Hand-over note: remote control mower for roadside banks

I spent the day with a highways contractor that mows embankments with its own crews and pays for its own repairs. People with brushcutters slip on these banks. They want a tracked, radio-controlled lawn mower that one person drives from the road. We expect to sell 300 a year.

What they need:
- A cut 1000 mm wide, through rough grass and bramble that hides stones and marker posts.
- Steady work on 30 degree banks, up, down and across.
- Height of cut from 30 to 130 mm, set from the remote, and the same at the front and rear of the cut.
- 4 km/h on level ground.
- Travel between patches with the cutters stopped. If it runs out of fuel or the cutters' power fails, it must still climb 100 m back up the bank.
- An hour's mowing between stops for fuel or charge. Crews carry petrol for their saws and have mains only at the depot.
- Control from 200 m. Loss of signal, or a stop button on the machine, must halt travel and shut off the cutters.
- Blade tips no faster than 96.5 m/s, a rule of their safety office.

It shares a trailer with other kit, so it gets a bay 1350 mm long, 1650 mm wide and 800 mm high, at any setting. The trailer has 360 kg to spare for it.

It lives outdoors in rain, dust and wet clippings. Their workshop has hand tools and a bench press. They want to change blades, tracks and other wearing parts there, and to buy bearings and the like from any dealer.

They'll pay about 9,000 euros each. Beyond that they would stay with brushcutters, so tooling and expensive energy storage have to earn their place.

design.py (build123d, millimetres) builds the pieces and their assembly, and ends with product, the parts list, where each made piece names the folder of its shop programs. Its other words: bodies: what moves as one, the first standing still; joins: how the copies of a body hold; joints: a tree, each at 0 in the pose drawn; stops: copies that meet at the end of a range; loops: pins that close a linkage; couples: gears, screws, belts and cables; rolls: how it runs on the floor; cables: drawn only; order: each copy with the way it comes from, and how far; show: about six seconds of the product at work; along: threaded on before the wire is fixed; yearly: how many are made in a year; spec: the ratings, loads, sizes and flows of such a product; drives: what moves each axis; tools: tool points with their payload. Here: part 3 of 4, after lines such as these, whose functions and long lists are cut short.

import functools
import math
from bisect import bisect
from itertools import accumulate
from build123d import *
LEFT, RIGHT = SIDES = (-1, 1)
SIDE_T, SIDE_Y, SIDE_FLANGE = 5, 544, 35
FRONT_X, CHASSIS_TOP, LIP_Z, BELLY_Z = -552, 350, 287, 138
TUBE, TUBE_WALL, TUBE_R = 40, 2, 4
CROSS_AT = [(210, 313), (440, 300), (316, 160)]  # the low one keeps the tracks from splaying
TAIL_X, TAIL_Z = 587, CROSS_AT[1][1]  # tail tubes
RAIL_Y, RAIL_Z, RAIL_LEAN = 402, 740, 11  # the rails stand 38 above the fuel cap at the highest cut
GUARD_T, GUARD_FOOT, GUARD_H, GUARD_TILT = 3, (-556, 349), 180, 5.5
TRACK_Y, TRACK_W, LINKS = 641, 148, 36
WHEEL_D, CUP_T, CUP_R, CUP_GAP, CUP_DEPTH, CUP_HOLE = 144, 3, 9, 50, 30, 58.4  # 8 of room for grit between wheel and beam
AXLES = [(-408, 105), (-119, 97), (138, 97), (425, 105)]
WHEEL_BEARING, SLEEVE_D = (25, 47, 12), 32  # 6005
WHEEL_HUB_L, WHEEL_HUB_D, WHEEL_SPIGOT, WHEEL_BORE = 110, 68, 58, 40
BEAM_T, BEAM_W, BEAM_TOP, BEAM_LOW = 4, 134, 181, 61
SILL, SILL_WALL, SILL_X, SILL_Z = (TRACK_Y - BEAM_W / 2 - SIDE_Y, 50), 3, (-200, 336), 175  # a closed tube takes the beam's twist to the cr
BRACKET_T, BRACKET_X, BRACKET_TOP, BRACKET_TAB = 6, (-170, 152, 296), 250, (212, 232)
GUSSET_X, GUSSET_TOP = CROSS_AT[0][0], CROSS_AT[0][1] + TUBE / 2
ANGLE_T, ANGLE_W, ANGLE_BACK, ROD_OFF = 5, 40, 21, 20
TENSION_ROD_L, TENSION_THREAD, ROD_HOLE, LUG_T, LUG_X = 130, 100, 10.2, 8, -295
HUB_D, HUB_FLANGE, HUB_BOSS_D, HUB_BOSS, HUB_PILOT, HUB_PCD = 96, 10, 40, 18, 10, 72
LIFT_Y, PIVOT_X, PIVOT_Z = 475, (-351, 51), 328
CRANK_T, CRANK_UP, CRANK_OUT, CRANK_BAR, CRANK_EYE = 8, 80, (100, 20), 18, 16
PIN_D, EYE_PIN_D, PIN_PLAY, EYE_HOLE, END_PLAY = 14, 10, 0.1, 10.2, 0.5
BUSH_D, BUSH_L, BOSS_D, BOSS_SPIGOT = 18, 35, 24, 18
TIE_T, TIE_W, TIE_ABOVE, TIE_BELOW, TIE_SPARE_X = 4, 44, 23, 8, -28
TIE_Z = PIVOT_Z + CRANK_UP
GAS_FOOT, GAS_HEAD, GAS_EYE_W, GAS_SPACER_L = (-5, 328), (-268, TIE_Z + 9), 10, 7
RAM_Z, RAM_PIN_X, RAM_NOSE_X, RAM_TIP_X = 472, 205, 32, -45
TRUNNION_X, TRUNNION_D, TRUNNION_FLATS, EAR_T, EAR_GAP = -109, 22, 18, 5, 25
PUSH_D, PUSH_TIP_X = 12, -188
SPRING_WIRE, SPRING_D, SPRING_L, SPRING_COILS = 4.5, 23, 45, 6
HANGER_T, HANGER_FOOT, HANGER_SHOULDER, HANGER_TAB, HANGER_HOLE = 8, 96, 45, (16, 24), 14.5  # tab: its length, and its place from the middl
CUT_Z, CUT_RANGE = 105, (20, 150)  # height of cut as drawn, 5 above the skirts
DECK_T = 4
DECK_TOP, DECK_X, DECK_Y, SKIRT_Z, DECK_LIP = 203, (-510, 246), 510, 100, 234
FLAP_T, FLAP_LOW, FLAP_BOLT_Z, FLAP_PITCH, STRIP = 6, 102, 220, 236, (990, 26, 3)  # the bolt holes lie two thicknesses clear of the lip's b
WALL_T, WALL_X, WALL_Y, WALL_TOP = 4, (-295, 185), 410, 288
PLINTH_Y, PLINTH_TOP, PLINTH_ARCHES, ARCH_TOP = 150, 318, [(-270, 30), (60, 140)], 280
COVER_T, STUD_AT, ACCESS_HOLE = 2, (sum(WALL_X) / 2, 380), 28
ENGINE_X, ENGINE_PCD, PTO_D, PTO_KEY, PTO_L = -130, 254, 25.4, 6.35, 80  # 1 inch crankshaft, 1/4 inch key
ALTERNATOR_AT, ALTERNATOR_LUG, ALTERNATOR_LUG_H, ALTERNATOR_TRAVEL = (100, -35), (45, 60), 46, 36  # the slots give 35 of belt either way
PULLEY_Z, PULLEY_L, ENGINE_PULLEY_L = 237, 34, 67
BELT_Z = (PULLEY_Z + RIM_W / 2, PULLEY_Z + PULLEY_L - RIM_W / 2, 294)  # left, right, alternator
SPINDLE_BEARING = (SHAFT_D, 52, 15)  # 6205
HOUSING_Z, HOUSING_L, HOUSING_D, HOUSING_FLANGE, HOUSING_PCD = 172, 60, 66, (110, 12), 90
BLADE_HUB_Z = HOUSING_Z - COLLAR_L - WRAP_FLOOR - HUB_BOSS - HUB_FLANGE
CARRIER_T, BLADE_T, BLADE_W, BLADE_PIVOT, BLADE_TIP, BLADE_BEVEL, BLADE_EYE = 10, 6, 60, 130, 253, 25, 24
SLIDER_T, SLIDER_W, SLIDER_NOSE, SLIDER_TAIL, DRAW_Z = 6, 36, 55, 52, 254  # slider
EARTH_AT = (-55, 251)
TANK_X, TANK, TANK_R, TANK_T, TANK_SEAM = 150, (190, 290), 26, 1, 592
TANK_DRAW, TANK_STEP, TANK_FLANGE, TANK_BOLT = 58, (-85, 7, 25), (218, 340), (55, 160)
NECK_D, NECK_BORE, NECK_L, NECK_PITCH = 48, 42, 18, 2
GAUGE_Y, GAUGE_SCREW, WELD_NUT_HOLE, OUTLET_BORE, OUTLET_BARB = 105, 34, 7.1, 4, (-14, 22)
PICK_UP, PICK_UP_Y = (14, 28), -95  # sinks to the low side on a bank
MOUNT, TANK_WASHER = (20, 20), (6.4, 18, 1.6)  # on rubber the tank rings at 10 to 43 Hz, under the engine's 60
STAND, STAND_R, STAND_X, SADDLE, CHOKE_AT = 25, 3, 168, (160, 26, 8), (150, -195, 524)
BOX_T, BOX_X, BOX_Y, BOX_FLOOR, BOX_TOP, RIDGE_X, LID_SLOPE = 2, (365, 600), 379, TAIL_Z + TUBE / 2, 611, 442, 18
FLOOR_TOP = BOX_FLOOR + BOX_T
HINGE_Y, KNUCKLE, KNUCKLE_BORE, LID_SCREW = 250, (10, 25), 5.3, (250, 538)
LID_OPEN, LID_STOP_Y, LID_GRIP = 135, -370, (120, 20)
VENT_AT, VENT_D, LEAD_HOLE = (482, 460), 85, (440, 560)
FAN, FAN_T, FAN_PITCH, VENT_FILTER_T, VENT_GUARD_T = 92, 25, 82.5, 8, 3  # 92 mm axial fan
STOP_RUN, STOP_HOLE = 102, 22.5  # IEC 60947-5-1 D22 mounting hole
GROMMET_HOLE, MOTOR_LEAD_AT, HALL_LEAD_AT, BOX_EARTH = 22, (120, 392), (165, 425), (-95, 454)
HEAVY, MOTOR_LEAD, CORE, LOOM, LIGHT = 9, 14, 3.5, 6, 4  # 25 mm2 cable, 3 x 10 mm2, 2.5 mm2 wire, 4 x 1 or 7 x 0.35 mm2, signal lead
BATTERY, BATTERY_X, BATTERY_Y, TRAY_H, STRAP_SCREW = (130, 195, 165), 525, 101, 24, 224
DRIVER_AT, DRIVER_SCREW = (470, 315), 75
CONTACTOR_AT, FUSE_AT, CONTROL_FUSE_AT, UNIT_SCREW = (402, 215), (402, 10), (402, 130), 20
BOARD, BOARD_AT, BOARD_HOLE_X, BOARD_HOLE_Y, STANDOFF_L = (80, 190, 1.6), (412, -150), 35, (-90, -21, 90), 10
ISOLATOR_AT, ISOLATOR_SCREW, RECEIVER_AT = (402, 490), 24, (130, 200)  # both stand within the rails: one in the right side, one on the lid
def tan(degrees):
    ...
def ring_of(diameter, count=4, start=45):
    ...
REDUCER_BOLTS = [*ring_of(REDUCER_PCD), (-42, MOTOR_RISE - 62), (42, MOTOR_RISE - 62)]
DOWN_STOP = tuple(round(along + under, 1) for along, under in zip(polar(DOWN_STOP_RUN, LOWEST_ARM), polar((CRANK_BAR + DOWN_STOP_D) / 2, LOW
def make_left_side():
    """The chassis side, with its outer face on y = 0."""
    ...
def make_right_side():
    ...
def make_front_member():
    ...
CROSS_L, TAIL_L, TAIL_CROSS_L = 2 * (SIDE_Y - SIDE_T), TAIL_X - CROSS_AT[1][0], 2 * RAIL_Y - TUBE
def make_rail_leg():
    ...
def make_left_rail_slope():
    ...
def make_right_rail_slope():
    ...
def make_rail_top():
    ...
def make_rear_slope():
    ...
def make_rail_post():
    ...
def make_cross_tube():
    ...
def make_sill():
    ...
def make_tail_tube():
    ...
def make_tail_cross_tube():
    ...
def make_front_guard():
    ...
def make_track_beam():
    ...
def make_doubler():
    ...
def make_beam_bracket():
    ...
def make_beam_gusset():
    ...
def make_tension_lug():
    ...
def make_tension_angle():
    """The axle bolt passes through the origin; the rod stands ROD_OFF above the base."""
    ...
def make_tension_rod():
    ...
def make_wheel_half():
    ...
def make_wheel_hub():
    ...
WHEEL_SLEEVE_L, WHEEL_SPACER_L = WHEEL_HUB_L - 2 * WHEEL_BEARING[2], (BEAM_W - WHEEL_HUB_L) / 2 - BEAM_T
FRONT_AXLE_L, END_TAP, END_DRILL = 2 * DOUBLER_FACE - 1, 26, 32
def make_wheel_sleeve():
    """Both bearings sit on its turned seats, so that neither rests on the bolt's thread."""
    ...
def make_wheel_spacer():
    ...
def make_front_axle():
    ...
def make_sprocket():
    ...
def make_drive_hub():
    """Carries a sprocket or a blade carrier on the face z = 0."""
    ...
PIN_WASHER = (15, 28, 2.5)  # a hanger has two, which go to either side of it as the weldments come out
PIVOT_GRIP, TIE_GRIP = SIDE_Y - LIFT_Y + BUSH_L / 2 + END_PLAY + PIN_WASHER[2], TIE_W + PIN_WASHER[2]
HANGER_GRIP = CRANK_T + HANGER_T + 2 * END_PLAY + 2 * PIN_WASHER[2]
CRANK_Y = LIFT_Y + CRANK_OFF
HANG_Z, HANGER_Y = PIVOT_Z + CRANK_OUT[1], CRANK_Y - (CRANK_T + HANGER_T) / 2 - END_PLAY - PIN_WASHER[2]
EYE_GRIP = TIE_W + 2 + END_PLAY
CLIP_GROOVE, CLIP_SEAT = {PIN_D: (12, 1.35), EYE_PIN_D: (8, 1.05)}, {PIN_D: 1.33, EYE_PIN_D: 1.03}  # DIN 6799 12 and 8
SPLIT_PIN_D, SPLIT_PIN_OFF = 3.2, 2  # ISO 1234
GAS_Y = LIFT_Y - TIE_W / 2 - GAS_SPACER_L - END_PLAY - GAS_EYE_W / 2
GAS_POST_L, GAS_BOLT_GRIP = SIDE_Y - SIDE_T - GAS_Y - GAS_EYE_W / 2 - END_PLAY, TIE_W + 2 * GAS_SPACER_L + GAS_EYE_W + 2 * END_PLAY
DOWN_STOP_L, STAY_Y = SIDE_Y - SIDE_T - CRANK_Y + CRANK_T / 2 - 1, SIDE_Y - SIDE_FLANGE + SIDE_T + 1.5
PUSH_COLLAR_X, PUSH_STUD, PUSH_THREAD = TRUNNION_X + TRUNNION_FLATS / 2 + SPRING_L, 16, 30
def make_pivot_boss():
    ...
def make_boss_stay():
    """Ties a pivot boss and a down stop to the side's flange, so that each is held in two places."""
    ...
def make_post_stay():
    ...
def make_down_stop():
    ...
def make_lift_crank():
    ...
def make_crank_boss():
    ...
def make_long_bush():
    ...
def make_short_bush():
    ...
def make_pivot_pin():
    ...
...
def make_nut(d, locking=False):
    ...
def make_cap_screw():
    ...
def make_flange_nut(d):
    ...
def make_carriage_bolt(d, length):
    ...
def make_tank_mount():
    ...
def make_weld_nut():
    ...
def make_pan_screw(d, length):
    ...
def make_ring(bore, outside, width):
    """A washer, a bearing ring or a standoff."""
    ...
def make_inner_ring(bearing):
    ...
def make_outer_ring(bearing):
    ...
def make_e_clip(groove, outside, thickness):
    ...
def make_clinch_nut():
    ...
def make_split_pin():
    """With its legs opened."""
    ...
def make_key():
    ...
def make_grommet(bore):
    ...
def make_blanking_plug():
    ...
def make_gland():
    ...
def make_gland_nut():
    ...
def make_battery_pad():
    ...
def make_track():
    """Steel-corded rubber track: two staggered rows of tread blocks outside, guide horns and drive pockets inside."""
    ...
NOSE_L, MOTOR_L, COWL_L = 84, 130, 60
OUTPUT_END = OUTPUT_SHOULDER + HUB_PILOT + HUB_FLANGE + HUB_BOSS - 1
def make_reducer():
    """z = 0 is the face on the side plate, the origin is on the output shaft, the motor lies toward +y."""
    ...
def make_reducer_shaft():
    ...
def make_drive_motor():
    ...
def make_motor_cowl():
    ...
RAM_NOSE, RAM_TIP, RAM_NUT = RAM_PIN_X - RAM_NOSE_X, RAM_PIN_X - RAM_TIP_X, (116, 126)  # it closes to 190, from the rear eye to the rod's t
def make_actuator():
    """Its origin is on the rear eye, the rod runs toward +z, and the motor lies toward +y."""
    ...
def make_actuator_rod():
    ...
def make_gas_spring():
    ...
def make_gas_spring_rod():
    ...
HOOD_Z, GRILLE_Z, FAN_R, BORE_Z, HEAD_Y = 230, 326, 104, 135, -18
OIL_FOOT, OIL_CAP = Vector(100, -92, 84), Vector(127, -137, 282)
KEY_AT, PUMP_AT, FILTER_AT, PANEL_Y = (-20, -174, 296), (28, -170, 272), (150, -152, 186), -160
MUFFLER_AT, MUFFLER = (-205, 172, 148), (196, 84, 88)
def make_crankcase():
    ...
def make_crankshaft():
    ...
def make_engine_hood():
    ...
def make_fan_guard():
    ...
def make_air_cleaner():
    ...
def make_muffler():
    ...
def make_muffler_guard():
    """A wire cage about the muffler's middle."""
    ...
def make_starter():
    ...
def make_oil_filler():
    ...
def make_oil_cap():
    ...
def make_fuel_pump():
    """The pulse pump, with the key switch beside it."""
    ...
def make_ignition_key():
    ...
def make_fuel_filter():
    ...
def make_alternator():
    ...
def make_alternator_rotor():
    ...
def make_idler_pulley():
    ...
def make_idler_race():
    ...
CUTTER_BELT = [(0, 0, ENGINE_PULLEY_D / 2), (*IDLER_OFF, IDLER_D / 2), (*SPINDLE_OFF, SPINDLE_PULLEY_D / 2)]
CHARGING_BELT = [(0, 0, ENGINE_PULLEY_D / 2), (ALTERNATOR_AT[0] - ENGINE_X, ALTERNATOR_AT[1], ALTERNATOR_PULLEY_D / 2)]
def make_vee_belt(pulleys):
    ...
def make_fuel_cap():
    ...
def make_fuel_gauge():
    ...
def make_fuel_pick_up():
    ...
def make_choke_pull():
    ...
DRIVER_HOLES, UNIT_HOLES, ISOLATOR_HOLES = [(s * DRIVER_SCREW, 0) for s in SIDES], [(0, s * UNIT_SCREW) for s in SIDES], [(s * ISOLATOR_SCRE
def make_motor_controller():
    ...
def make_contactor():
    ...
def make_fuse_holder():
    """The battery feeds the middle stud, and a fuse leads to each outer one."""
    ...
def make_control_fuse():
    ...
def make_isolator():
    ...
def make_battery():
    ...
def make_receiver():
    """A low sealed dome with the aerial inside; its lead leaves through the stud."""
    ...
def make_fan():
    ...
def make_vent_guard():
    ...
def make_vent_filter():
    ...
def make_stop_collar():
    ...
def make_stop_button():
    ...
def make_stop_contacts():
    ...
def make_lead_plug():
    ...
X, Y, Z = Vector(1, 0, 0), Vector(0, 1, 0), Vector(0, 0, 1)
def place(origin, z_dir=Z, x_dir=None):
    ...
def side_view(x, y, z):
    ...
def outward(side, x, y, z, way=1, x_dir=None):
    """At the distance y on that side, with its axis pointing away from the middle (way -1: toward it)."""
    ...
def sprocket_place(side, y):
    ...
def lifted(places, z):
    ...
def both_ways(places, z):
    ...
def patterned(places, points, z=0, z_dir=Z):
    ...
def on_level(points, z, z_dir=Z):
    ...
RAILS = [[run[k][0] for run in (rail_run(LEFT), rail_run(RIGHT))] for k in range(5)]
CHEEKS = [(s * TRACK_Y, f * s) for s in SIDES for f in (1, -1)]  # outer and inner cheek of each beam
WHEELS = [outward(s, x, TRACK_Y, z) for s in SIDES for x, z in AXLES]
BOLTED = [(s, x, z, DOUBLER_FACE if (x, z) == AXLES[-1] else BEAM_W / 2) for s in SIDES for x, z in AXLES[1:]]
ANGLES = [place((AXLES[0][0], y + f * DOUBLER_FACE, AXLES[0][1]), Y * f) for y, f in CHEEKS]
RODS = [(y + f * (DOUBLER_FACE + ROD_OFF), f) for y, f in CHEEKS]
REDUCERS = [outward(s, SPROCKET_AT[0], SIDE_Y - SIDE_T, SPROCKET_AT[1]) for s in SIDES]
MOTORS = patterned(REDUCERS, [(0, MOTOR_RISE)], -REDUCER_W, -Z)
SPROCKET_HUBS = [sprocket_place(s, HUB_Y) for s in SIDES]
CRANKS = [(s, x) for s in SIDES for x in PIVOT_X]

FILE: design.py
CRANK_BOSSES = [outward(s, x, LIFT_Y, z) for s, x in CRANKS for z in (PIVOT_Z, TIE_Z)]
PIVOT_PINS = [outward(s, x, SIDE_Y, PIVOT_Z) for s, x in CRANKS]
TIE_PINS = [outward(s, x, LIFT_Y - TIE_W / 2 + TIE_GRIP, TIE_Z) for s, x in CRANKS]
HANGER_PINS = [outward(s, x + CRANK_OUT[0], HANGER_Y - HANGER_T / 2, HANG_Z, -1) for s, x in CRANKS]
RAMS = [place((RAM_PIN_X, s * LIFT_Y, RAM_Z), -X, -Y) for s in SIDES]
SPRING_END = TRUNNION_X - TRUNNION_FLATS / 2 - SPRING_L
GAS_WAY = Vector(GAS_HEAD[0] - GAS_FOOT[0], 0, GAS_HEAD[1] - GAS_FOOT[1]).normalized()
GAS_SPRINGS = [place((GAS_FOOT[0], s * GAS_Y, GAS_FOOT[1]), GAS_WAY, Y) for s in SIDES]
EYE_PINS = [outward(s, RAM_PIN_X, LIFT_Y - TIE_W / 2, RAM_Z, -1) for s in SIDES]
GAS_BOLTS = [outward(s, GAS_HEAD[0], LIFT_Y + TIE_W / 2, GAS_HEAD[1]) for s in SIDES]
GAS_POSTS = [outward(s, GAS_FOOT[0], SIDE_Y - SIDE_T, GAS_FOOT[1], -1) for s in SIDES]
FLAPS = [place((x, 0, 0), X * s, Y * s) for s, x in zip(SIDES, DECK_X)]
CUTTERS = on_level(SPINDLES, 0)
BLADE_HUBS = lifted(CUTTERS, BLADE_HUB_Z)
BLADES = [c * place((s * BLADE_PIVOT, 0, 0), Z, X * s) for c in CUTTERS for s in SIDES]
SLIDERS = [place((*p, DECK_TOP), Z, X * -s) for s, p in zip(SIDES, IDLERS)]
IDLER_PLACES = [place((*p, z)) for p, z in zip(IDLERS, BELT_Z)]
ENGINE, ALTERNATOR, TANK_PLACE = place((ENGINE_X, 0, PLINTH_TOP)), place((*ALTERNATOR_AT, PLINTH_TOP)), place((TANK_X, 0, TANK_SEAM))
PICK_UP_AT = Vector(TANK_X, PICK_UP_Y, TANK_SEAM - TANK_DRAW + TANK_T + PICK_UP[0] / 2)
EARTH_STUDS = [place((WALL_X[0], *EARTH_AT), -X), place((BOX_X[0], *BOX_EARTH), -X)]
STOP, RECEIVER = [Location(LID_PLANE) * Location((*p, BOX_T)) for p in ((STOP_RUN, 0), RECEIVER_AT)]
BATTERIES = [(BATTERY_X, s * BATTERY_Y) for s in SIDES]
PLUG_AT = (391, BOX_Y + 7, 571)
REAR_WALL_X = BOX_X[1] - BOX_T
VENTS = [outward(s, VENT_AT[0], BOX_Y - BOX_T, VENT_AT[1], -1) for s in SIDES]

if __name__ == "__main__":
    def copies(piece, places):
        return [p * piece for p in places]

    assembly = Compound(children=[
        Location((0, -SIDE_Y, 0)) * make_left_side(),  # Left side-1
        Location((0, SIDE_Y, 0)) * make_right_side(),  # Right side-1
        Location((FRONT_X, 0, 0)) * make_front_member(),  # Front member-1
        *copies(make_cross_tube(), [place((x, -CROSS_L / 2, z), Z, Y) for x, z in CROSS_AT]),  # Cross tube
        *copies(make_tail_tube(), [place((CROSS_AT[1][0] + TUBE / 2, s * RAIL_Y, TAIL_Z)) for s in SIDES]),  # Tail tube
        place((TAIL_X, -TAIL_CROSS_L / 2, TAIL_Z), Z, Y) * make_tail_cross_tube(),  # Tail cross tube-1
        *copies(make_rail_leg(), RAILS[0]),  # Rail leg
        RAILS[1][0] * make_left_rail_slope(),  # Left rail slope-1
        RAILS[1][1] * make_right_rail_slope(),  # Right rail slope-1
        *copies(make_rail_top(), RAILS[2]),  # Rail top
        *copies(make_rear_slope(), RAILS[3]),  # Rear slope
        *copies(make_rail_post(), RAILS[4]),  # Rail post
        place((GUARD_FOOT[0], 0, GUARD_FOOT[1]), (-1, 0, -tan(GUARD_TILT)), -Y) * make_front_guard(),  # Front guard-1
        *copies(make_track_beam(), [Location((0, s * TRACK_Y, 0)) for s in SIDES]),  # Track beam
        *copies(make_doubler(), [place((x, y + f * BEAM_W / 2, z), Y * f, X * way) for y, f in CHEEKS for (x, z), way in ((AXLES[0], 1), (AXLES[-1], -1))]),  # Doubler
        *copies(make_sill(), [place((SILL_X[0], s * (SIDE_Y + SILL[0] / 2), SILL_Z)) for s in SIDES]),  # Sill
        *copies(make_beam_bracket(), [place((x, s * SIDE_Y, 0), X * s, Y * s) for s in SIDES for x in BRACKET_X]),  # Beam bracket
        *copies(make_beam_gusset(), [place((GUSSET_X, s * SIDE_Y, 0), X * s, Y * s) for s in SIDES]),  # Beam gusset
        *copies(make_tension_lug(), [place((LUG_X, y, AXLES[0][1]), X, Z * -f) for y, f in RODS]),  # Tension lug
        *copies(make_pivot_boss(), [outward(s, x, SIDE_Y - SIDE_T, PIVOT_Z, -1) for s, x in CRANKS]),  # Pivot boss
        *copies(make_down_stop(), [outward(s, x + DOWN_STOP[0], SIDE_Y - SIDE_T, PIVOT_Z + DOWN_STOP[1], -1) for s, x in CRANKS]),  # Down stop
        *copies(make_boss_stay(), [side_view(x, s * STAY_Y, PIVOT_Z) for s, x in CRANKS]),  # Boss stay
        *copies(make_post_stay(), [side_view(GAS_FOOT[0], s * STAY_Y, GAS_FOOT[1]) for s in SIDES]),  # Post stay
        *copies(make_gas_spring_post(), GAS_POSTS),  # Gas spring post
        *copies(make_actuator_post(), [place((RAM_PIN_X, s * LIFT_Y, RAM_Z)) for s in SIDES]),  # Actuator post
        Location() * make_box_front(),  # Box front-1
        Location() * make_box_wrap(),  # Box wrap-1
        Location() * make_seal_ledge(),  # Seal ledge-1
        Location() * make_box_lid(),  # Box lid-1
        Location() * make_lid_gasket(),  # Lid gasket-1
        *copies(make_hinge_knuckle(), [outward(s, HINGE_AT[0], HINGE_Y, HINGE_AT[1], way) for way in (1, -1) for s in SIDES]),  # Hinge knuckle
        side_view(HINGE_AT[0], LID_STOP_Y, HINGE_AT[1]) * make_lid_stop(),  # Lid stop-1
        *copies(make_cap_screw(), [outward(s, HINGE_AT[0], HINGE_Y - KNUCKLE[1], HINGE_AT[1], -1, Z) for s in SIDES]),  # Hinge bolt
        *copies(make_nut(5, True), [outward(s, HINGE_AT[0], HINGE_Y + KNUCKLE[1], HINGE_AT[1], 1, Z) for s in SIDES]),  # Hinge nut
        *copies(make_wheel_hub(), WHEELS),  # Wheel hub
        *copies(make_wheel_half(), both_ways(WHEELS, CUP_GAP / 2)),  # Wheel half
        *copies(make_outer_ring(WHEEL_BEARING), both_ways(WHEELS, WHEEL_SLEEVE_L / 2)),  # Wheel bearing outer
        *copies(make_inner_ring(WHEEL_BEARING), both_ways(WHEELS, WHEEL_SLEEVE_L / 2)),  # Wheel bearing inner
        *copies(make_wheel_sleeve(), WHEELS),  # Wheel sleeve
        *copies(make_wheel_spacer(), both_ways(WHEELS, WHEEL_HUB_L / 2)),  # Wheel spacer
        *copies(make_bolt(20, 170), [outward(s, x, TRACK_Y + face, z) for s, x, z, face in BOLTED]),  # Axle bolt
        *copies(make_nut(20, True), [outward(s, x, TRACK_Y - face, z, -1) for s, x, z, face in BOLTED]),  # Axle nut
        *copies(make_front_axle(), lifted(WHEELS[::4], -FRONT_AXLE_L / 2)),  # Front axle
        *copies(make_tension_angle(), ANGLES),  # Tension angle
        *copies(make_bolt(10, 25), lifted(ANGLES, ANGLE_T)),  # Front axle bolt
        *copies(make_tension_rod(), [place((AXLES[0][0] + ANGLE_BACK - ANGLE_T, y, AXLES[0][1]), X) for y, f in RODS]),  # Tension rod
        *copies(make_flange_nut(10), [place((LUG_X, y, AXLES[0][1]), -X, Z) for y, f in RODS]),  # Tension nut
        *copies(make_track(), [side_view(0, s * TRACK_Y, 0) for s in SIDES]),  # Track
        *copies(make_reducer(), REDUCERS),  # Reducer
        *copies(make_drive_motor(), MOTORS),  # Drive motor
        *copies(make_motor_cowl(), lifted(MOTORS, MOTOR_L)),  # Motor cowl

        *copies(make_reducer_shaft(), [sprocket_place(s, SIDE_Y - SIDE_T) for s in SIDES]),  # Reducer shaft
        *copies(make_bolt(10, 25), patterned(REDUCERS, REDUCER_BOLTS, SIDE_T)),  # Reducer bolt
        *copies(make_sprocket(), [sprocket_place(s, TRACK_Y) for s in SIDES]),  # Sprocket
        *copies(make_drive_hub(), SPROCKET_HUBS + BLADE_HUBS),  # Drive hub
        *copies(make_bolt(10, 20), patterned(SPROCKET_HUBS + BLADE_HUBS, ring_of(HUB_PCD), HUB_FLANGE)),  # Hub bolt
        *copies(make_ring(*END_WASHER), ends := [*lifted(SPROCKET_HUBS, HUB_FLANGE + HUB_BOSS), *on_level(SPINDLES, BLADE_HUB_Z - HUB_PILOT, -Z), *lifted(CUTTERS, PULLEY_Z + PULLEY_L)]),  # End washer
        *copies(make_bolt(10, 25), lifted(ends, END_WASHER[2])),  # End bolt
        *copies(make_lift_crank(), [side_view(x, s * CRANK_Y, PIVOT_Z) for s, x in CRANKS]),  # Lift crank
        *copies(make_crank_boss(), CRANK_BOSSES),  # Crank boss
        *copies(make_long_bush(), lifted(CRANK_BOSSES, -BUSH_L / 2)),  # Long bush
        *copies(make_short_bush(), [outward(s, x + CRANK_OUT[0], CRANK_Y - CRANK_T / 2, HANG_Z) for s, x in CRANKS]),  # Short bush
        *copies(make_pivot_pin(), PIVOT_PINS),  # Pivot pin
        *copies(make_tie_pin(), TIE_PINS),  # Tie pin
        *copies(make_hanger_pin(), HANGER_PINS),  # Hanger pin
        *copies(make_ring(*PIN_WASHER), lifted(PIVOT_PINS, -PIVOT_GRIP) + lifted(TIE_PINS, -PIN_WASHER[2])),  # Pin washer
        *copies(make_ring(*PIN_WASHER), [p * Location((0, 0, -z)) for p in HANGER_PINS for z in (HANGER_T + PIN_WASHER[2], HANGER_GRIP)]),  # Hanger washer
        *copies(make_e_clip(12, 23, 1.3), lifted(PIVOT_PINS, -PIVOT_GRIP - CLIP_SEAT[PIN_D]) + lifted(HANGER_PINS, -HANGER_GRIP - CLIP_SEAT[PIN_D])),  # Pin clip
        *copies(make_split_pin(), lifted(TIE_PINS, -TIE_GRIP - SPLIT_PIN_OFF)),  # Split pin
        *copies(make_tie_bar(), [place((PIVOT_X[0], s * LIFT_Y, TIE_Z)) for s in SIDES]),  # Tie bar
        *copies(make_trunnion_ear(), [side_view(TRUNNION_X, s * LIFT_Y + f * (EAR_GAP + EAR_T) / 2, RAM_Z) for s in SIDES for f in SIDES]),  # Trunnion ear
        *copies(make_trunnion(), [outward(s, TRUNNION_X, LIFT_Y, RAM_Z) for s in SIDES]),  # Trunnion
        *copies(make_actuator(), RAMS),  # Actuator
        *copies(make_actuator_rod(), RAMS),  # Actuator rod
        *copies(make_push_rod(), lifted(RAMS, RAM_TIP)),  # Push rod
        *copies(make_lift_spring(), lifted(RAMS, RAM_PIN_X - PUSH_COLLAR_X)),  # Lift spring
        *copies(make_rebound_spring(), lifted(RAMS, RAM_PIN_X - SPRING_END - SPRING_L)),  # Rebound spring
        *copies(make_ring(13, 24, 2.5), lifted(RAMS, RAM_PIN_X - SPRING_END)),  # Spring washer
        *copies(make_nut(12, True), lifted(RAMS, RAM_PIN_X - SPRING_END + 2.5)),  # Spring nut
        *copies(make_gas_spring(), GAS_SPRINGS),  # Gas spring
        *copies(make_gas_spring_rod(), GAS_SPRINGS),  # Gas spring rod
        *copies(make_bolt(10, 90), GAS_BOLTS),  # Gas spring bolt
        *copies(make_gas_spring_spacer(), [p * Location((0, 0, -z)) for p in GAS_BOLTS for z in (TIE_W + GAS_SPACER_L, GAS_BOLT_GRIP)]),  # Gas spring spacer
        *copies(make_nut(10, True), patterned(GAS_BOLTS, [(0, 0)], -GAS_BOLT_GRIP, -Z)),  # Gas spring nut
        *copies(make_eye_pin(), EYE_PINS),  # Eye pin
        *copies(make_ring(10.5, 20, 2), lifted(EYE_PINS, -TIE_W - 2)),  # Eye washer
        *copies(make_e_clip(8, 16, 1), lifted(EYE_PINS, -EYE_GRIP - CLIP_SEAT[EYE_PIN_D]) + lifted(GAS_POSTS, GAS_POST_GRIP + 0.02)),  # Eye clip
        Location() * make_deck(),  # Deck-1
        Location() * make_plinth(),  # Plinth-1
        place((WALL_X[0], 0, 0), X) * make_front_wall(),  # Front wall-1
        place((WALL_X[1] - WALL_T, 0, 0), X) * make_rear_wall(),  # Rear wall-1
        *copies(make_deck_hanger(), [side_view(x, y, HANG_Z) for x, y in HANGERS]),  # Deck hanger
        *copies(make_blanking_plug(), on_level(ACCESS_HOLES, DECK_TOP - DECK_T)),  # Blanking plug
        *copies(make_bolt(10, 140), on_level(STUDS, DECK_TOP - DECK_T, -Z)),  # Cover stud
        *copies(make_nut(10), on_level(STUDS, DECK_TOP) + on_level(STUDS, WALL_TOP, -Z)),  # Stud nut
        place((IDLERS[1][0] + DRAW_NUT_OFF - SLIDER_T, IDLERS[1][1], DECK_TOP), X) * make_draw_tab(),  # Draw tab-1
        *copies(make_tank_post(), [place((STAND_X, s * (PLINTH_Y + STAND / 2), STAND_FOOT), Y, Z) for s in SIDES]),  # Tank post
        *copies(make_tank_saddle(), [place((TANK_X, s * (PLINTH_Y + STAND / 2), SADDLE_Z), Z, X * s) for s in SIDES]),  # Tank saddle
        place(CHOKE_AT) * make_choke_shelf(),  # Choke shelf-1
        side_view(153, -102, PLINTH_TOP) * make_splash_plate(),  # Splash plate-1
        place((STUD_AT[0], 0, 0)) * make_left_belt_cover(),  # Left belt cover-1
        place((STUD_AT[0], 0, 0)) * make_belt_cover(),  # Belt cover-1
        *copies(make_nut(10, True), on_level(STUDS, WALL_TOP + COVER_T)),  # Cover nut
        *copies(make_flap(), FLAPS),  # Flap
        *copies(make_flap_strip(), patterned(FLAPS, [(0, FLAP_BOLT_Z)], FLAP_T)),  # Flap strip
        *copies(make_bolt(8, 25), patterned(FLAPS, [(y, FLAP_BOLT_Z) for y in FLAP_BOLT_Y], FLAP_T + STRIP[2])),  # Flap bolt
        *copies(make_nut(8, True), patterned(FLAPS, [(y, FLAP_BOLT_Z) for y in FLAP_BOLT_Y], -DECK_T, -Z)),  # Flap nut
        *copies(make_spindle_housing(), lifted(CUTTERS, HOUSING_Z)),  # Spindle housing
        *copies(make_bolt(8, 16), patterned(CUTTERS, ring_of(HOUSING_PCD), DECK_TOP - DECK_T, -Z)),  # Housing bolt
        *copies(make_outer_ring(SPINDLE_BEARING), seats := both_ways(lifted(CUTTERS, HOUSING_Z + HOUSING_L / 2), HOUSING_L / 2 - SPINDLE_BEARING[2])),  # Spindle bearing outer
        *copies(make_inner_ring(SPINDLE_BEARING), seats),  # Spindle bearing inner
        *copies(make_spindle(), CUTTERS),  # Spindle
        *copies(make_spindle_sleeve(), lifted(CUTTERS, HOUSING_Z + SPINDLE_BEARING[2])),  # Spindle sleeve
        *copies(make_pulley_spacer(), lifted(CUTTERS, HOUSING_Z + HOUSING_L)),  # Pulley spacer
        *copies(make_wrap_cup(), lifted(BLADE_HUBS, HUB_FLANGE + HUB_BOSS)),  # Wrap cup
        *copies(make_key(), [c * Location((0, 0, z)) for c in CUTTERS for z in SPINDLE_KEYS]),  # Key
        *copies(make_spindle_pulley(), [place((*SPINDLES[0], PULLEY_Z)), place((*SPINDLES[1], PULLEY_Z + PULLEY_L), -Z)]),  # Spindle pulley
        *copies(make_blade_carrier(), lifted(CUTTERS, CARRIER_Z)),  # Blade carrier
        *copies(make_blade(), lifted(BLADES, CUT_Z)),  # Blade
        *copies(make_blade_bush(), lifted(BLADES, CARRIER_Z - BLADE_BUSH_L)),  # Blade bush
        *copies(make_bolt(12, 45), patterned(BLADES, [(0, 0)], CARRIER_Z - BLADE_BUSH_L - BLADE_BUSH_HEAD[1], -Z)),  # Blade bolt
        *copies(make_ring(*BLADE_WASHER), lifted(BLADES, BLADE_HUB_Z)),  # Blade washer
        *copies(make_nut(12, True), lifted(BLADES, BLADE_HUB_Z + BLADE_WASHER[2])),  # Blade nut
        *copies(make_idler_slider(), SLIDERS),  # Idler slider
        SLIDERS[0] * Location((0, 0, SLIDER_T)) * make_short_idler_post(),  # Short idler post-1
        SLIDERS[1] * Location((0, 0, SLIDER_T)) * make_tall_idler_post(),  # Tall idler post-1
        *copies(make_idler_race(), IDLER_PLACES),  # Idler race
        *copies(make_idler_pulley(), IDLER_PLACES),  # Idler pulley
        place((*IDLERS[0], DECK_TOP - DECK_T), -Z) * make_carriage_bolt(12, 70),  # Short idler bolt-1
        place((*IDLERS[1], DECK_TOP - DECK_T), -Z) * make_carriage_bolt(12, 85),  # Tall idler bolt-1
        *copies(make_flange_nut(12), lifted(IDLER_PLACES, IDLER_RACE_L / 2)),  # Idler nut
        *copies(make_carriage_bolt(8, 80), [p * place((SLIDER_T - SLIDER_NOSE, 0, DRAW_Z - DECK_TOP), X) for p in SLIDERS]),  # Draw bolt
        *copies(make_nut(8, True), [p * place((-DRAW_NUT_OFF, 0, DRAW_Z - DECK_TOP), -X) for p in SLIDERS]),  # Draw nut
        ENGINE * make_crankcase(),  # Engine-1
        ENGINE * make_crankshaft(),  # Crankshaft-1
        ENGINE * make_engine_hood(),  # Engine hood-1
        ENGINE * Location((0, 0, GRILLE_Z)) * make_fan_guard(),  # Fan guard-1
        ENGINE * make_air_cleaner(),  # Air cleaner-1
        ENGINE * Location(MUFFLER_AT) * make_muffler(),  # Muffler-1
        ENGINE * Location(MUFFLER_AT) * make_muffler_guard(),  # Muffler guard-1
        ENGINE * make_starter(),  # Starter-1
        ENGINE * make_oil_filler(),  # Oil filler-1
        ENGINE * Location(Plane(OIL_CAP, z_dir=OIL_CAP - OIL_FOOT)) * make_oil_cap(),  # Oil cap-1
        ENGINE * make_fuel_pump(),  # Fuel pump-1
        ENGINE * Location(KEY_AT) * make_ignition_key(),  # Ignition key-1
        ENGINE * place(FILTER_AT, X) * make_fuel_filter(),  # Fuel filter-1
        *copies(make_bolt(10, 25), on_level(ENGINE_BOLTS, PLINTH_TOP - WALL_T, -Z)),  # Engine bolt
        place((ENGINE_X, 0, PULLEY_Z)) * make_engine_pulley(),  # Engine pulley-1
        place((ENGINE_X, 0, PULLEY_Z), -Z) * make_ring(*CRANK_WASHER),  # Crankshaft washer-1
        place((ENGINE_X, 0, PULLEY_Z - CRANK_WASHER[2]), -Z) * make_bolt(PTO_THREAD[0], 32),  # Crankshaft bolt-1
        ALTERNATOR * make_alternator(),  # Alternator-1
        ALTERNATOR * make_alternator_rotor(),  # Alternator rotor-1
        *copies(make_carriage_bolt(8, 60), on_level(ALTERNATOR_BOLTS, PLINTH_TOP - WALL_T, -Z)),  # Alternator bolt
        *copies(make_flange_nut(8), on_level(ALTERNATOR_BOLTS, PLINTH_TOP + ALTERNATOR_LUG_H)),  # Alternator nut
        *copies(make_vee_belt(CUTTER_BELT), [place((ENGINE_X, 0, z), Z, X * -s) for s, z in zip(SIDES, BELT_Z)]),  # Cutter belt
        place((ENGINE_X, 0, BELT_Z[2])) * make_vee_belt(CHARGING_BELT),  # Alternator belt-1
        TANK_PLACE * make_tank_top(),  # Tank top-1
        place((TANK_X, 0, TANK_SEAM), -Z) * make_tank_bottom(),  # Tank bottom-1
        TANK_PLACE * Location((0, 0, TANK_DRAW)) * make_filler_neck(),  # Filler neck-1
        TANK_PLACE * place((0, 0, -TANK_DRAW), -Z) * make_tank_outlet(),  # Tank outlet-1
        place(PICK_UP_AT, -Y) * make_fuel_pick_up(),  # Fuel pick-up-1
        TANK_PLACE * Location((0, 0, TANK_DRAW)) * make_fuel_cap(),  # Fuel cap-1
        TANK_PLACE * Location((0, GAUGE_Y, TANK_DRAW)) * make_fuel_gauge(),  # Fuel gauge-1
        *copies(make_weld_nut(), patterned([TANK_PLACE], GAUGE_SCREWS, TANK_DRAW - TANK_T)),  # Gauge nut
        *copies(make_pan_screw(5, 12), patterned([TANK_PLACE], GAUGE_SCREWS, TANK_DRAW + 5)),  # Gauge screw
        *copies(make_tank_mount(), patterned([TANK_PLACE], TANK_BOLTS, -TANK_T - MOUNT[1])),  # Tank mount
        *copies(make_ring(*TANK_WASHER), on_flange := patterned([TANK_PLACE], TANK_BOLTS, TANK_T)),  # Tank washer
        *copies(make_bolt(6, 10), lifted(on_flange, TANK_WASHER[2])),  # Tank bolt
        place(CHOKE_AT) * Location((0, 0, WALL_T)) * make_choke_pull(),  # Choke pull-1
        place(CHOKE_AT, -Z) * make_nut(10),  # Choke nut-1
        *copies(make_bolt(8, 20), EARTH_STUDS),  # Earth bolt
        *copies(make_nut(8, True), [p * place((0, 0, -t), -Z) for p, t in zip(EARTH_STUDS, (WALL_T, BOX_T))]),  # Earth nut
        *copies(make_battery_tray(), on_level(BATTERIES, FLOOR_TOP)),  # Battery tray
        *copies(make_battery(), on_level(BATTERIES, FLOOR_TOP + BOX_T)),  # Battery
        place((BATTERY_X, 0, FLOOR_TOP)) * make_battery_strap(),  # Battery strap-1
        *copies(make_battery_pad(), on_level([(BATTERY_X, s * PAD_Y) for s in SIDES], FLOOR_TOP + STRAP_H, -Z)),  # Battery pad
        *copies(make_clinch_nut(), [*on_level(STRAP_SCREWS, BOX_FLOOR, -Z), *[place((REAR_WALL_X, s * LID_SCREW[0], LID_SCREW[1]), -X) for s in SIDES]]),  # Clinch nut
        *copies(make_bolt(6, 10), [*on_level(STRAP_SCREWS, FLOOR_TOP + BOX_T), *[place((BOX_X[1] + BOX_T, s * LID_SCREW[0], LID_SCREW[1]), X) for s in SIDES]]),  # Box screw
        *copies(make_motor_controller(), on_level([(DRIVER_AT[0], s * DRIVER_AT[1]) for s in SIDES], FLOOR_TOP)),  # Motor controller
        place((*CONTACTOR_AT, FLOOR_TOP)) * make_contactor(),  # Contactor-1
        place((*FUSE_AT, FLOOR_TOP)) * make_fuse_holder(),  # Main fuse-1
        place((*CONTROL_FUSE_AT, FLOOR_TOP)) * make_control_fuse(),  # Control fuse-1
        place((ISOLATOR_AT[0], BOX_Y - BOX_T, ISOLATOR_AT[1]), -Y, Z) * make_isolator(),  # Isolator-1
        *copies(make_bolt(5, 10), [*on_level(DRIVER_SCREWS + UNIT_SCREWS, BOX_FLOOR, -Z), *[place((x, BOX_Y, z), Y) for x, z in ISOLATOR_SCREWS]]),  # Unit screw
        *copies(make_ring(3, STANDOFF_HOLE, STANDOFF_L), on_level(STANDOFFS, BOX_FLOOR)),  # Standoff
        place((*BOARD_AT, BOX_FLOOR + STANDOFF_L)) * make_control_board(),  # Control board-1
        *copies(make_pan_screw(3, 6), on_level(STANDOFFS, BOX_FLOOR + STANDOFF_L + BOARD[2])),  # Board screw
        RECEIVER * make_receiver(),  # Radio receiver-1
        *copies(make_vent_filter(), VENTS),  # Vent filter
        VENTS[0] * Location((0, 0, VENT_FILTER_T + FAN_T)) * make_vent_guard(),  # Vent guard-1
        VENTS[0] * Location((0, 0, VENT_FILTER_T)) * make_fan(),  # Box fan-1
        *copies(make_pan_screw(4, 45), patterned(VENTS[:1], VENT_SCREWS, -BOX_T, -Z)),  # Fan screw
        *copies(make_pan_screw(4, 20), patterned(VENTS[1:], VENT_SCREWS, -BOX_T, -Z)),  # Vent screw
        *copies(make_nut(4, True), patterned(VENTS[:1], VENT_SCREWS, VENT_FILTER_T + FAN_T + VENT_GUARD_T) + patterned(VENTS[1:], VENT_SCREWS, VENT_FILTER_T)),  # Vent nut
        *copies(make_grommet(MOTOR_LEAD), [place((BOX_X[0], *p), X) for p in MOTOR_GROMMETS]),  # Motor lead grommet
        *copies(make_grommet(LOOM), [place((BOX_X[0], *p), X) for p in HALL_GROMMETS]),  # Hall lead grommet
        *copies(make_grommet(LIGHT), [outward(s, LEAD_HOLE[0], BOX_Y, LEAD_HOLE[1], -1) for s in SIDES]),  # Lift lead grommet
        *copies(make_gland(), [place((BOX_X[0], *p), -X) for p in GLANDS]),  # Cable gland
        *copies(make_gland_nut(), [*[place((BOX_X[0] + BOX_T, *p), X) for p in GLANDS], RECEIVER * place((0, 0, -BOX_T), -Z)]),  # Gland nut
        *copies(make_lead_plug(), [place((PLUG_AT[0], s * PLUG_AT[1], PLUG_AT[2])) for s in SIDES]),  # Actuator plug
        STOP * make_stop_collar(),  # Stop collar-1
        STOP * make_stop_button(),  # Stop button-1
        STOP * place((0, 0, -BOX_T), -Z) * make_stop_contacts(),  # Stop contacts-1
    ])


# ---------------------------------------------------------------- the product

def named(piece, *numbers):
    return [f"{piece}-{n}" for n in numbers or (1,)]


def first(piece, count):
    return named(piece, *range(1, count + 1))


def share(piece, index, each):
    """The copies of a piece that belong to the unit with this index, when every unit has so many."""
    return named(piece, *range(index * each + 1, (index + 1) * each + 1))


def ones(*pieces):
    return [f"{piece}-1" for piece in pieces]


def thread(male, d, pitch, start, end):
    return {"male": male, "d": d, "pitch": pitch, "from": list(start), "to": list(end)}


def tapped(d, pitch, points, z0, z1):
    return [thread(False, d, pitch, (*p, z0), (*p, z1)) for p in points]


def made(material, finish, *names, **more):
    return {name: {"folder": name.lower().replace(" ", "_"), "material": material, "finish": finish, **more} for name in names}


def bought(what, *names, **more):
    return {name: {"bought": what, **more} for name in names}


def unit(what, parts):
    """The parts of one bought unit: name, then finish, grams and threads."""
    return {name: {"bought": what, "finish": finish, "grams": grams, **({"threads": threads[0]} if threads else {})} for name, (finish, grams, *threads) in parts.items()}


STEEL, SHEET, TURNING, BLACK, ZINC, YELLOW_ZINC, RED = "mild steel S235", "steel DC01", "free-cutting steel 11SMnPb30", "#141416 paint", "zinc steel", "brass", "#e0202c paint"
DARK, RUBBER = "#4a4d52 plastic", "#3a3b3d rubber"

PIECES = {
    **made(STEEL, BLACK, "Left side", "Right side", "Front member", "Cross tube", "Tail tube", "Tail cross tube", "Rail leg", "Left rail slope", "Right rail slope", "Rail top", "Rear slope", "Rail post", "Front guard",
           "Track beam", "Doubler", "Sill", "Beam bracket", "Beam gusset", "Tension lug", "Pivot boss", "Down stop", "Boss stay", "Post stay", "Crank boss", "Gas spring post", "Actuator post",
           "Hinge knuckle", "Lid stop", "Tie bar", "Trunnion ear", "Deck", "Plinth", "Front wall", "Rear wall", "Deck hanger", "Draw tab", "Tank post", "Choke shelf", "Splash plate", "Flap strip"),
    **made(STEEL, BLACK, "Tank saddle", threads=tapped(6, 1, [(s * TANK_BOLT[0], TANK_BOLT[1] - PLINTH_Y - STAND / 2) for s in SIDES], SADDLE[2], 0)),
    **made(SHEET, BLACK, "Box front", "Box wrap", "Seal ledge", "Box lid", "Belt cover", "Battery tray"),
    **made(SHEET, ZINC, "Wheel half", "Battery strap"),
    **made(STEEL, ZINC, "Wheel hub", "Wheel sleeve", "Wheel spacer", "Idler slider"),
    **made(STEEL, YELLOW_ZINC, "Tension angle", "Tension rod"),
    **made(TURNING, ZINC, "Gas spring spacer", "Short idler post", "Tall idler post", "Spindle sleeve", "Pulley spacer", "Wrap cup"),
    **made("steel C45", ZINC, "Front axle", "Drive hub", "Pivot pin", "Tie pin", "Hanger pin", "Eye pin", "Trunnion", "Push rod"),
    **made("steel C45", "blackened steel", "Spindle", "Blade bush"),
    **made("steel C45", BLACK, "Sprocket"),
    **made("structural steel S355", BLACK, "Lift crank", "Blade carrier"),
    **made("wear steel 450 HB", BLACK, "Blade"),
    **made("phosphor bronze", "phosphor bronze", "Long bush", "Short bush"),
    **made("spring steel", ZINC, "Lift spring", "Rebound spring"),
    **made("cast iron", "blackened steel", "Spindle housing", "Spindle pulley", "Engine pulley"),
    **made("rubber NR", RUBBER, "Flap"),
    **made(SHEET, RED, "Tank top", "Tank bottom"),
    **made(STEEL, RED, "Filler neck", "Tank outlet"),
    **made("FR4", "green plastic", "Control board"),
    **made(SHEET, BLACK, "Left belt cover"),
    **unit("vertical-shaft petrol engine 608 cc 14 kW with 24 V electric starter and fuel cut-off solenoid", {
        "Engine": ("aluminium", 21500, tapped(10, 1.5, ring_of(ENGINE_PCD), 0, 28)), "Crankshaft": ("steel", 10500, tapped(*PTO_THREAD, [(0, 0)], -PTO_L, 32 - PTO_L)),
        "Engine hood": (DARK, 1100), "Fan guard": ("#2e3033 plastic", 180), "Air cleaner": (DARK, 650), "Muffler": ("#38393c paint", 1700), "Muffler guard": (BLACK, 250), "Starter": (BLACK, 1800),
        "Oil filler": ("black plastic", 50), "Oil cap": ("#f2d335 plastic", 25), "Fuel pump": ("black plastic", 180), "Ignition key": ("#f0641e plastic", 15), "Fuel filter": ("white plastic", 25)}),
    **unit("brushless gear motor 24 V 1200 W 3000 rpm (3900 rpm light at 28 V) with Hall sensors, spring brake and 30:1 parallel-shaft reducer", {
        "Reducer": (BLACK, 4300, tapped(10, 1.5, REDUCER_BOLTS, 0, -24)), "Reducer shaft": ("steel", 2000, tapped(10, 1.5, [(0, 0)], OUTPUT_END, OUTPUT_END - END_TAP)),
        "Drive motor": ("aluminium", 4900), "Motor cowl": (BLACK, 900)}),
    **unit("linear actuator 24 V 1500 N, 100 mm stroke, M12 tapped rod end, self-locking lead screw with adjustable limit switches", {
        "Actuator": ("aluminium", 1000), "Actuator rod": ("stainless steel", 220, tapped(PUSH_D, 1.75, [(0, 0)], RAM_TIP, RAM_TIP - PUSH_STUD - 4))}),
    **unit("gas spring 400 N, 8 mm rod, 120 mm stroke, 320 mm long, with 10 mm eyes", {"Gas spring": (BLACK, 125), "Gas spring rod": ("blackened steel", 75)}),
    **unit("self-exciting alternator 28 V 55 A with regulator and pulley", {"Alternator": ("aluminium", 2600), "Alternator rotor": ("steel", 1700)}),
    **unit("V-belt idler pulley 80 mm with sealed ball bearing", {"Idler pulley": (ZINC, 260), "Idler race": ("steel", 40)}),
    **unit("emergency stop button 22 mm, latching", {"Stop collar": ("#f2d335 plastic", 25, [thread(True, 22, 1, (0, 0, 0), (0, 0, -14))]), "Stop button": ("#e0281e plastic", 12)}),
    **bought("contact block 2 NC 10 A with ring nut", "Stop contacts", finish="black plastic", grams=30, threads=tapped(22, 1, [(0, 0)], 0, 14)),
    **bought("rubber track 148 x 64 x 36 with steel cores and cords", "Track", finish="#4b4d50 rubber", material="rubber", grams=10500),
    **bought("cogged V-belt XPA 950", "Cutter belt", finish="black rubber", material="rubber", grams=115),
    **bought("cogged V-belt AVX 13 x 750", "Alternator belt", finish="black rubber", material="rubber", grams=90),
    **bought("fuel cap M48 x 2, with NBR seal and a rollover valve in its vent", "Fuel cap", finish="black plastic", grams=60, threads=tapped(NECK_D, NECK_PITCH, [(0, 0)], 7, NECK_L)),
    **bought("float fuel gauge with NBR gasket", "Fuel gauge", finish="black plastic", grams=45),
    **bought("weighted fuel pick-up with felt filter, for 6 mm hose", "Fuel pick-up", finish="brass", grams=25),
    **bought("bobbin mount 20 x 20, CR 40 Shore A, M6 stud and M6 tapped end", "Tank mount", finish="black rubber", material="rubber CR", grams=16,
             threads=[thread(True, 6, 1, (0, 0, 0), (0, 0, -10)), *tapped(6, 1, [(0, 0)], MOUNT[1], MOUNT[1] - 8)]),
    **bought("choke cable with pull knob", "Choke pull", finish="#2e3033 plastic", grams=110, threads=[thread(True, 10, 1.5, (0, 0, 0), (0, 0, -24))]),
    **bought("sealed lead-acid battery 12 V 33 Ah", "Battery", finish="black plastic", grams=10000),
    **bought("brushless motor controller 24 V 60 A, limited to 95 A, with brake output", "Motor controller", finish="aluminium", grams=750, threads=tapped(5, 0.8, DRIVER_HOLES, 0, 12)),
    **bought("DC contactor 200 A, coil 24 V 0.4 A", "Contactor", finish="black plastic", grams=380, threads=tapped(5, 0.8, UNIT_HOLES, 0, 12)),
    **bought("covered twin fuse holder with a 150 A main fuse and a 125 A engine fuse", "Main fuse", finish="black plastic", grams=130, threads=tapped(5, 0.8, UNIT_HOLES, 0, 12)),
    **bought("covered fuse holder with a 15 A fuse", "Control fuse", finish="black plastic", grams=30, threads=tapped(5, 0.8, UNIT_HOLES, 0, 12)),
    **bought("battery isolator switch 200 A", "Isolator", finish="#e0281e plastic", grams=160, threads=tapped(5, 0.8, ISOLATOR_HOLES, 0, 12)),
    **bought("radio receiver 2.4 GHz 5 V in a sealed dome with M16 stud, serial output with fail-safe, 300 m", "Radio receiver", finish="black plastic", grams=35,
             threads=[thread(True, 16, 1.5, (0, 0, 0), (0, 0, -10))]),
    **bought("fan 92 x 92 x 25, 24 V 2 W", "Box fan", finish="black plastic", grams=95),
    **bought("finger guard for a 92 mm fan", "Vent guard", finish="black plastic", grams=12),
    **bought("filter guard for a 92 mm fan, with washable foam mat", "Vent filter", finish="black plastic", grams=25),
    **bought("self-adhesive EPDM foam strip 14 x 4.5", "Lid gasket", finish="black rubber", material="foam", grams=12),
    **bought("two-pole keyed connector 20 A with self-adhesive mount", "Actuator plug", finish="white plastic", grams=12),
    **bought("cable grommet 22 x 14", "Motor lead grommet", finish="black rubber", material="rubber", grams=4),
    **bought("cable grommet 22 x 6", "Hall lead grommet", finish="black rubber", material="rubber", grams=4),
    **bought("cable grommet 22 x 4", "Lift lead grommet", finish="black rubber", material="rubber", grams=4),
    **bought("blanking grommet 28", "Blanking plug", finish="black rubber", material="rubber", grams=6),
    **bought("self-adhesive EPDM foam pad 40 x 40 x 6", "Battery pad", finish="black rubber", material="foam", grams=2),
    **bought("GLAND M16", "Cable gland", finish="black plastic"),
    **bought("gland lock nut M16 x 1.5", "Gland nut", finish="black plastic", grams=2, threads=tapped(16, 1.5, [(0, 0)], 0, 5)),
    **bought("blind weld nut M5", "Gauge nut", finish="steel", material="steel", grams=8, threads=tapped(5, 0.8, [(0, 0)], 0.9, -9)),
    **unit("sealed ball bearing 6005-2RS C3", {"Wheel bearing outer": ("steel", 54), "Wheel bearing inner": ("steel", 26)}),
    **unit("sealed ball bearing 6205-2RS C3", {"Spindle bearing outer": ("steel", 88), "Spindle bearing inner": ("steel", 40)}),
    **bought("hexagon bolt DIN 931 M20x170, 8.8", "Axle bolt", finish=ZINC, grams=470, threads=[thread(True, 20, 2.5, (0, 0, -118), (0, 0, -170))]),
    **bought("self-locking hexagon bolt 7/16-20 UNF x 1 1/4, grade 5, with locking patch", "Crankshaft bolt", finish=ZINC, grams=36, threads=[thread(True, *PTO_THREAD, (0, 0, 0), (0, 0, -32))]),
    **bought("hexagon bolt DIN 931 M10x90, 8.8", "Gas spring bolt", finish=ZINC, grams=66, threads=[thread(True, 10, 1.5, (0, 0, -64), (0, 0, -90))]),

    **{name: {"bought": f"carriage bolt DIN 603 M{d}x{length}, 8.8, fully threaded", "finish": ZINC, "grams": grams, "threads": [thread(True, d, pitch, (0, 0, -CARRIAGE[d][2]), (0, 0, -length))]}
       for name, d, pitch, length, grams in (("Short idler bolt", 12, 1.75, 70, 80), ("Tall idler bolt", 12, 1.75, 85, 92), ("Draw bolt", 8, 1.25, 80, 34), ("Alternator bolt", 8, 1.25, 60, 28))},
    **bought("serrated flange lock nut DIN 6923 M12", "Idler nut", finish=ZINC, grams=20, threads=tapped(12, 1.75, [(0, 0)], 0, 12)),
    **bought("serrated flange lock nut DIN 6923 M8", "Alternator nut", finish=ZINC, grams=7, threads=tapped(8, 1.25, [(0, 0)], 0, 8)),
    **bought("hardened washer 10.5 x 35 x 5, 45 HRC", "End washer", finish=YELLOW_ZINC, grams=34),
    **bought("washer ISO 7093 M6", "Tank washer", finish=YELLOW_ZINC, grams=2.8),
    **bought("ISO4017 M6x10", "Tank bolt", finish=YELLOW_ZINC),
    **bought("washer DIN 440 M12", "Blade washer", finish=ZINC, grams=43),
    **bought("hardened washer 11.5 x 38 x 5", "Crankshaft washer", finish=ZINC, grams=40),
    **bought("parallel key DIN 6885 A 8x7x28", "Key", finish="steel", material="steel", grams=12),
    **bought("split pin ISO 1234 3.2x32", "Split pin", finish=YELLOW_ZINC, grams=1.7, set=True),
    **bought("self-locking hexagon bolt M10x20, 8.8, with DIN 267-28 locking patch", "Hub bolt", finish=YELLOW_ZINC, grams=22, threads=[thread(True, 10, 1.5, (0, 0, 0), (0, 0, -20))]),
    **bought("ISO4017 M10x25", "Front axle bolt", finish=YELLOW_ZINC),
    **bought("self-locking hexagon bolt M10x25, 10.9, with DIN 267-28 locking patch", "End bolt", finish=YELLOW_ZINC, grams=25, threads=[thread(True, 10, 1.5, (0, 0, 0), (0, 0, -25))]),
    **bought("ISO7089 M14", "Pin washer", "Hanger washer", finish=YELLOW_ZINC),
    **bought("ISO7089 M10", "Eye washer", finish=YELLOW_ZINC),
    **bought("ISO4032 M10", "Choke nut", finish=YELLOW_ZINC),
    **bought("serrated flange lock nut DIN 6923 M10", "Tension nut", finish=YELLOW_ZINC, grams=11, threads=tapped(10, 1.5, [(0, 0)], 0, 10)),
    **{name: {"bought": what} for what, *names in (
        ("ISO4017 M5x10", "Unit screw"), ("ISO4762 M5x60", "Hinge bolt"), ("ISO4017 M6x10", "Box screw"), ("ISO4017 M8x16", "Housing bolt"), ("ISO4017 M8x20", "Earth bolt"),
        ("ISO4017 M8x25", "Flap bolt"), ("ISO4017 M10x25", "Reducer bolt", "Engine bolt"), ("ISO4017 M10x140", "Cover stud"), ("ISO4017 M12x45", "Blade bolt"),
        ("ISO10511 M4", "Vent nut"), ("ISO7040 M5", "Hinge nut"), ("ISO7040 M8", "Flap nut", "Draw nut", "Earth nut"), ("ISO7040 M10", "Cover nut", "Gas spring nut"),
        ("ISO7040 M12", "Spring nut", "Blade nut"), ("ISO7040 M20", "Axle nut"), ("ISO4032 M10", "Stud nut"), ("ISO7089 M12", "Spring washer"), ("DIN6799 12", "Pin clip"), ("DIN6799 8", "Eye clip"),
        ("CLINCH M6", "Clinch nut"), ("STANDOFF M3x10", "Standoff"), ("ISO7045 M3x6", "Board screw"), ("ISO7045 M4x20", "Vent screw"), ("ISO7045 M4x45", "Fan screw"), ("ISO7045 M5x12", "Gauge screw")) for name in names},
}
for name, threads in {
    "Front axle": tapped(10, 1.5, [(0, 0)], 0, END_TAP) + tapped(10, 1.5, [(0, 0)], FRONT_AXLE_L, FRONT_AXLE_L - END_TAP),
    "Filler neck": [thread(True, NECK_D, NECK_PITCH, (0, 0, NECK_L), (0, 0, 8))],
}.items():
    PIECES[name]["threads"] = threads

HAND = ("left", "right")
WHEEL_NAMES = [f"{hand} wheel {k + 1}" for hand in HAND for k in range(len(AXLES))]
CRANK_NAMES = [f"{hand} {end} crank" for hand in HAND for end in ("front", "rear")]
ENGINE_PARTS = ones("Engine", "Engine hood", "Fan guard", "Air cleaner", "Muffler", "Muffler guard", "Starter", "Oil filler", "Oil cap", "Fuel pump", "Ignition key", "Fuel filter")
CHASSIS_SIDES, RAIL_SLOPES = ones("Left side", "Right side"), ones("Left rail slope", "Right rail slope")
IDLER_POSTS, IDLER_BOLTS = ones("Short idler post", "Tall idler post"), ones("Short idler bolt", "Tall idler bolt")
BELT_COVERS = ones("Left belt cover", "Belt cover")

# The axle bolts take 150 N m, which their sleeves bear. The stud nuts, the push rods and all plain bolts in tapped holes are set with thread locker, which is not listed
BODIES = {
    "frame": CHASSIS_SIDES,
    "deck": [*ones("Deck", "Plinth", "Front wall", "Rear wall", "Draw tab", "Choke shelf", "Splash plate", "Alternator", "Alternator belt", "Tank top", "Tank bottom", "Filler neck", "Tank outlet",
                   "Fuel pick-up", "Fuel cap", "Fuel gauge", "Choke pull", "Choke nut", "Earth bolt", "Earth nut"), *ENGINE_PARTS, *IDLER_POSTS, *IDLER_BOLTS, *BELT_COVERS,
             *[c for piece in ("Cover stud", "Tank post", "Tank saddle", "Cover nut", "Flap", "Flap strip", "Spindle housing", "Idler slider", "Idler race", "Idler nut", "Draw bolt",
                               "Draw nut", "Alternator bolt", "Alternator nut", "Cutter belt", "Gauge nut", "Gauge screw") for c in first(piece, 2)],
             *[c for piece in ("Deck hanger", "Hanger pin", "Spindle bearing outer", "Engine bolt", "Tank mount", "Tank washer", "Tank bolt", "Stud nut") for c in first(piece, 4)],
             *share("Pin clip", 1, 4), *first("Hanger washer", 8), *first("Housing bolt", 8), *first("Flap bolt", 10), *first("Flap nut", 10), *first("Blanking plug", len(ACCESS_HOLES))],
    "lid": [*ones("Box lid", "Lid gasket", "Lid stop", "Stop collar", "Stop button", "Stop contacts", "Radio receiver"), *named("Hinge knuckle", 3, 4), "Gland nut-4"],
    "crankshaft": ones("Crankshaft", "Engine pulley", "Crankshaft washer", "Crankshaft bolt"),
    "alternator": ones("Alternator rotor"),
    **{name: share("Wheel hub", k, 1) + share("Wheel half", k, 2) + share("Wheel bearing outer", k, 2) for k, name in enumerate(WHEEL_NAMES)},
    **{name: share("Lift crank", k, 1) + share("Crank boss", k, 2) + share("Long bush", k, 2) + share("Short bush", k, 1) for k, name in enumerate(CRANK_NAMES)},
    **{f"blade {k + 1}": share("Blade", k, 1) for k in range(4)},
}
JOINS, JOINTS, LOOPS, COUPLES, STOPS = [], [], [], [], []


def hinge(name, on, moves, at, axis=Y, **more):
    JOINTS.append({"name": name, "type": "hinge", "on": on, "moves": moves, "at": list(at), "axis": list(axis), **more})


def join(how, one, *others):
    JOINS.extend([one, other, how] for other in others)


UNSCREWED = 12 * 360
hinge("lid", "frame", "lid", (HINGE_AT[0], 0, HINGE_AT[1]), -Y, range=[0, LID_OPEN], after={f"{hand} lid screw": UNSCREWED for hand in HAND},
      holds_by=named("Hinge knuckle", 1, 3))  # the lock nuts set the friction
STOPS += [{"joint": "lid", "at": 0, "between": ones("Box lid", "Box wrap")}, {"joint": "lid", "at": LID_OPEN, "between": ones("Lid stop", "Box front")}]
hinge("engine", "deck", "crankshaft", (ENGINE_X, 0, PLINTH_TOP), -Z)
hinge("alternator", "deck", "alternator", (*ALTERNATOR_AT, PLINTH_TOP), -Z)
COUPLES.append({"follows": "alternator", "drive": "engine", "between": ones("Alternator rotor", "Engine pulley"), "belt": "Alternator belt-1"})
for k, (s, x) in enumerate(CRANKS):
    crank, tie_bar = CRANK_NAMES[k], f"{HAND[k // 2]} tie bar"
    hinge(crank, "frame", crank, (x, s * LIFT_Y, PIVOT_Z))
    for other, at, in_tree in ((tie_bar, (x, s * LIFT_Y, TIE_Z), k % 2 == 0), ("deck", (x + CRANK_OUT[0], s * CRANK_Y, HANG_Z), k == 0)):
        if in_tree:
            hinge(other, crank, other, at)
        else:
            LOOPS.append({"between": [crank, other], "at": list(at), "axis": list(Y)})
    join("weld", f"Lift crank-{k + 1}", *share("Crank boss", k, 2))
    for seat, bush in zip([f"Lift crank-{k + 1}", *share("Crank boss", k, 2)], [f"Short bush-{k + 1}", *share("Long bush", k, 2)]):
        join("press", seat, bush)
    join("weld", f"Pivot boss-{k + 1}", CHASSIS_SIDES[k // 2], f"Boss stay-{k + 1}")
    join("weld", f"Down stop-{k + 1}", CHASSIS_SIDES[k // 2], f"Boss stay-{k + 1}")
    join("weld", f"Boss stay-{k + 1}", CHASSIS_SIDES[k // 2])
    join("weld", f"Deck hanger-{k + 1}", "Deck-1", ("Front wall-1", "Rear wall-1")[k % 2])
    join("weld", f"Tension rod-{k + 1}", f"Tension angle-{k + 1}")
    join("weld", f"Tension lug-{k + 1}", f"Doubler-{2 * k + 1}")
    hinge(f"blade {k + 1}", f"{HAND[k // 2]} cutter", f"blade {k + 1}", BLADES[k].position + Z * (CUT_Z + BLADE_STEP), Z, holds_by="load")  # its own pull holds it out, and it swings back from a stone
for k, name in enumerate(WHEEL_NAMES):
    hinge(name, "frame", name, WHEELS[k].position, -Y)
    COUPLES.append({"follows": name, "drive": f"{HAND[k // 4]} track", "between": [f"Wheel half-{2 * k + 1}", f"Sprocket-{k // 4 + 1}"], "belt": f"Track-{k // 4 + 1}"})
    join("weld", f"Wheel hub-{k + 1}", *share("Wheel half", k, 2))
    join("press", f"Wheel hub-{k + 1}", *share("Wheel bearing outer", k, 2))
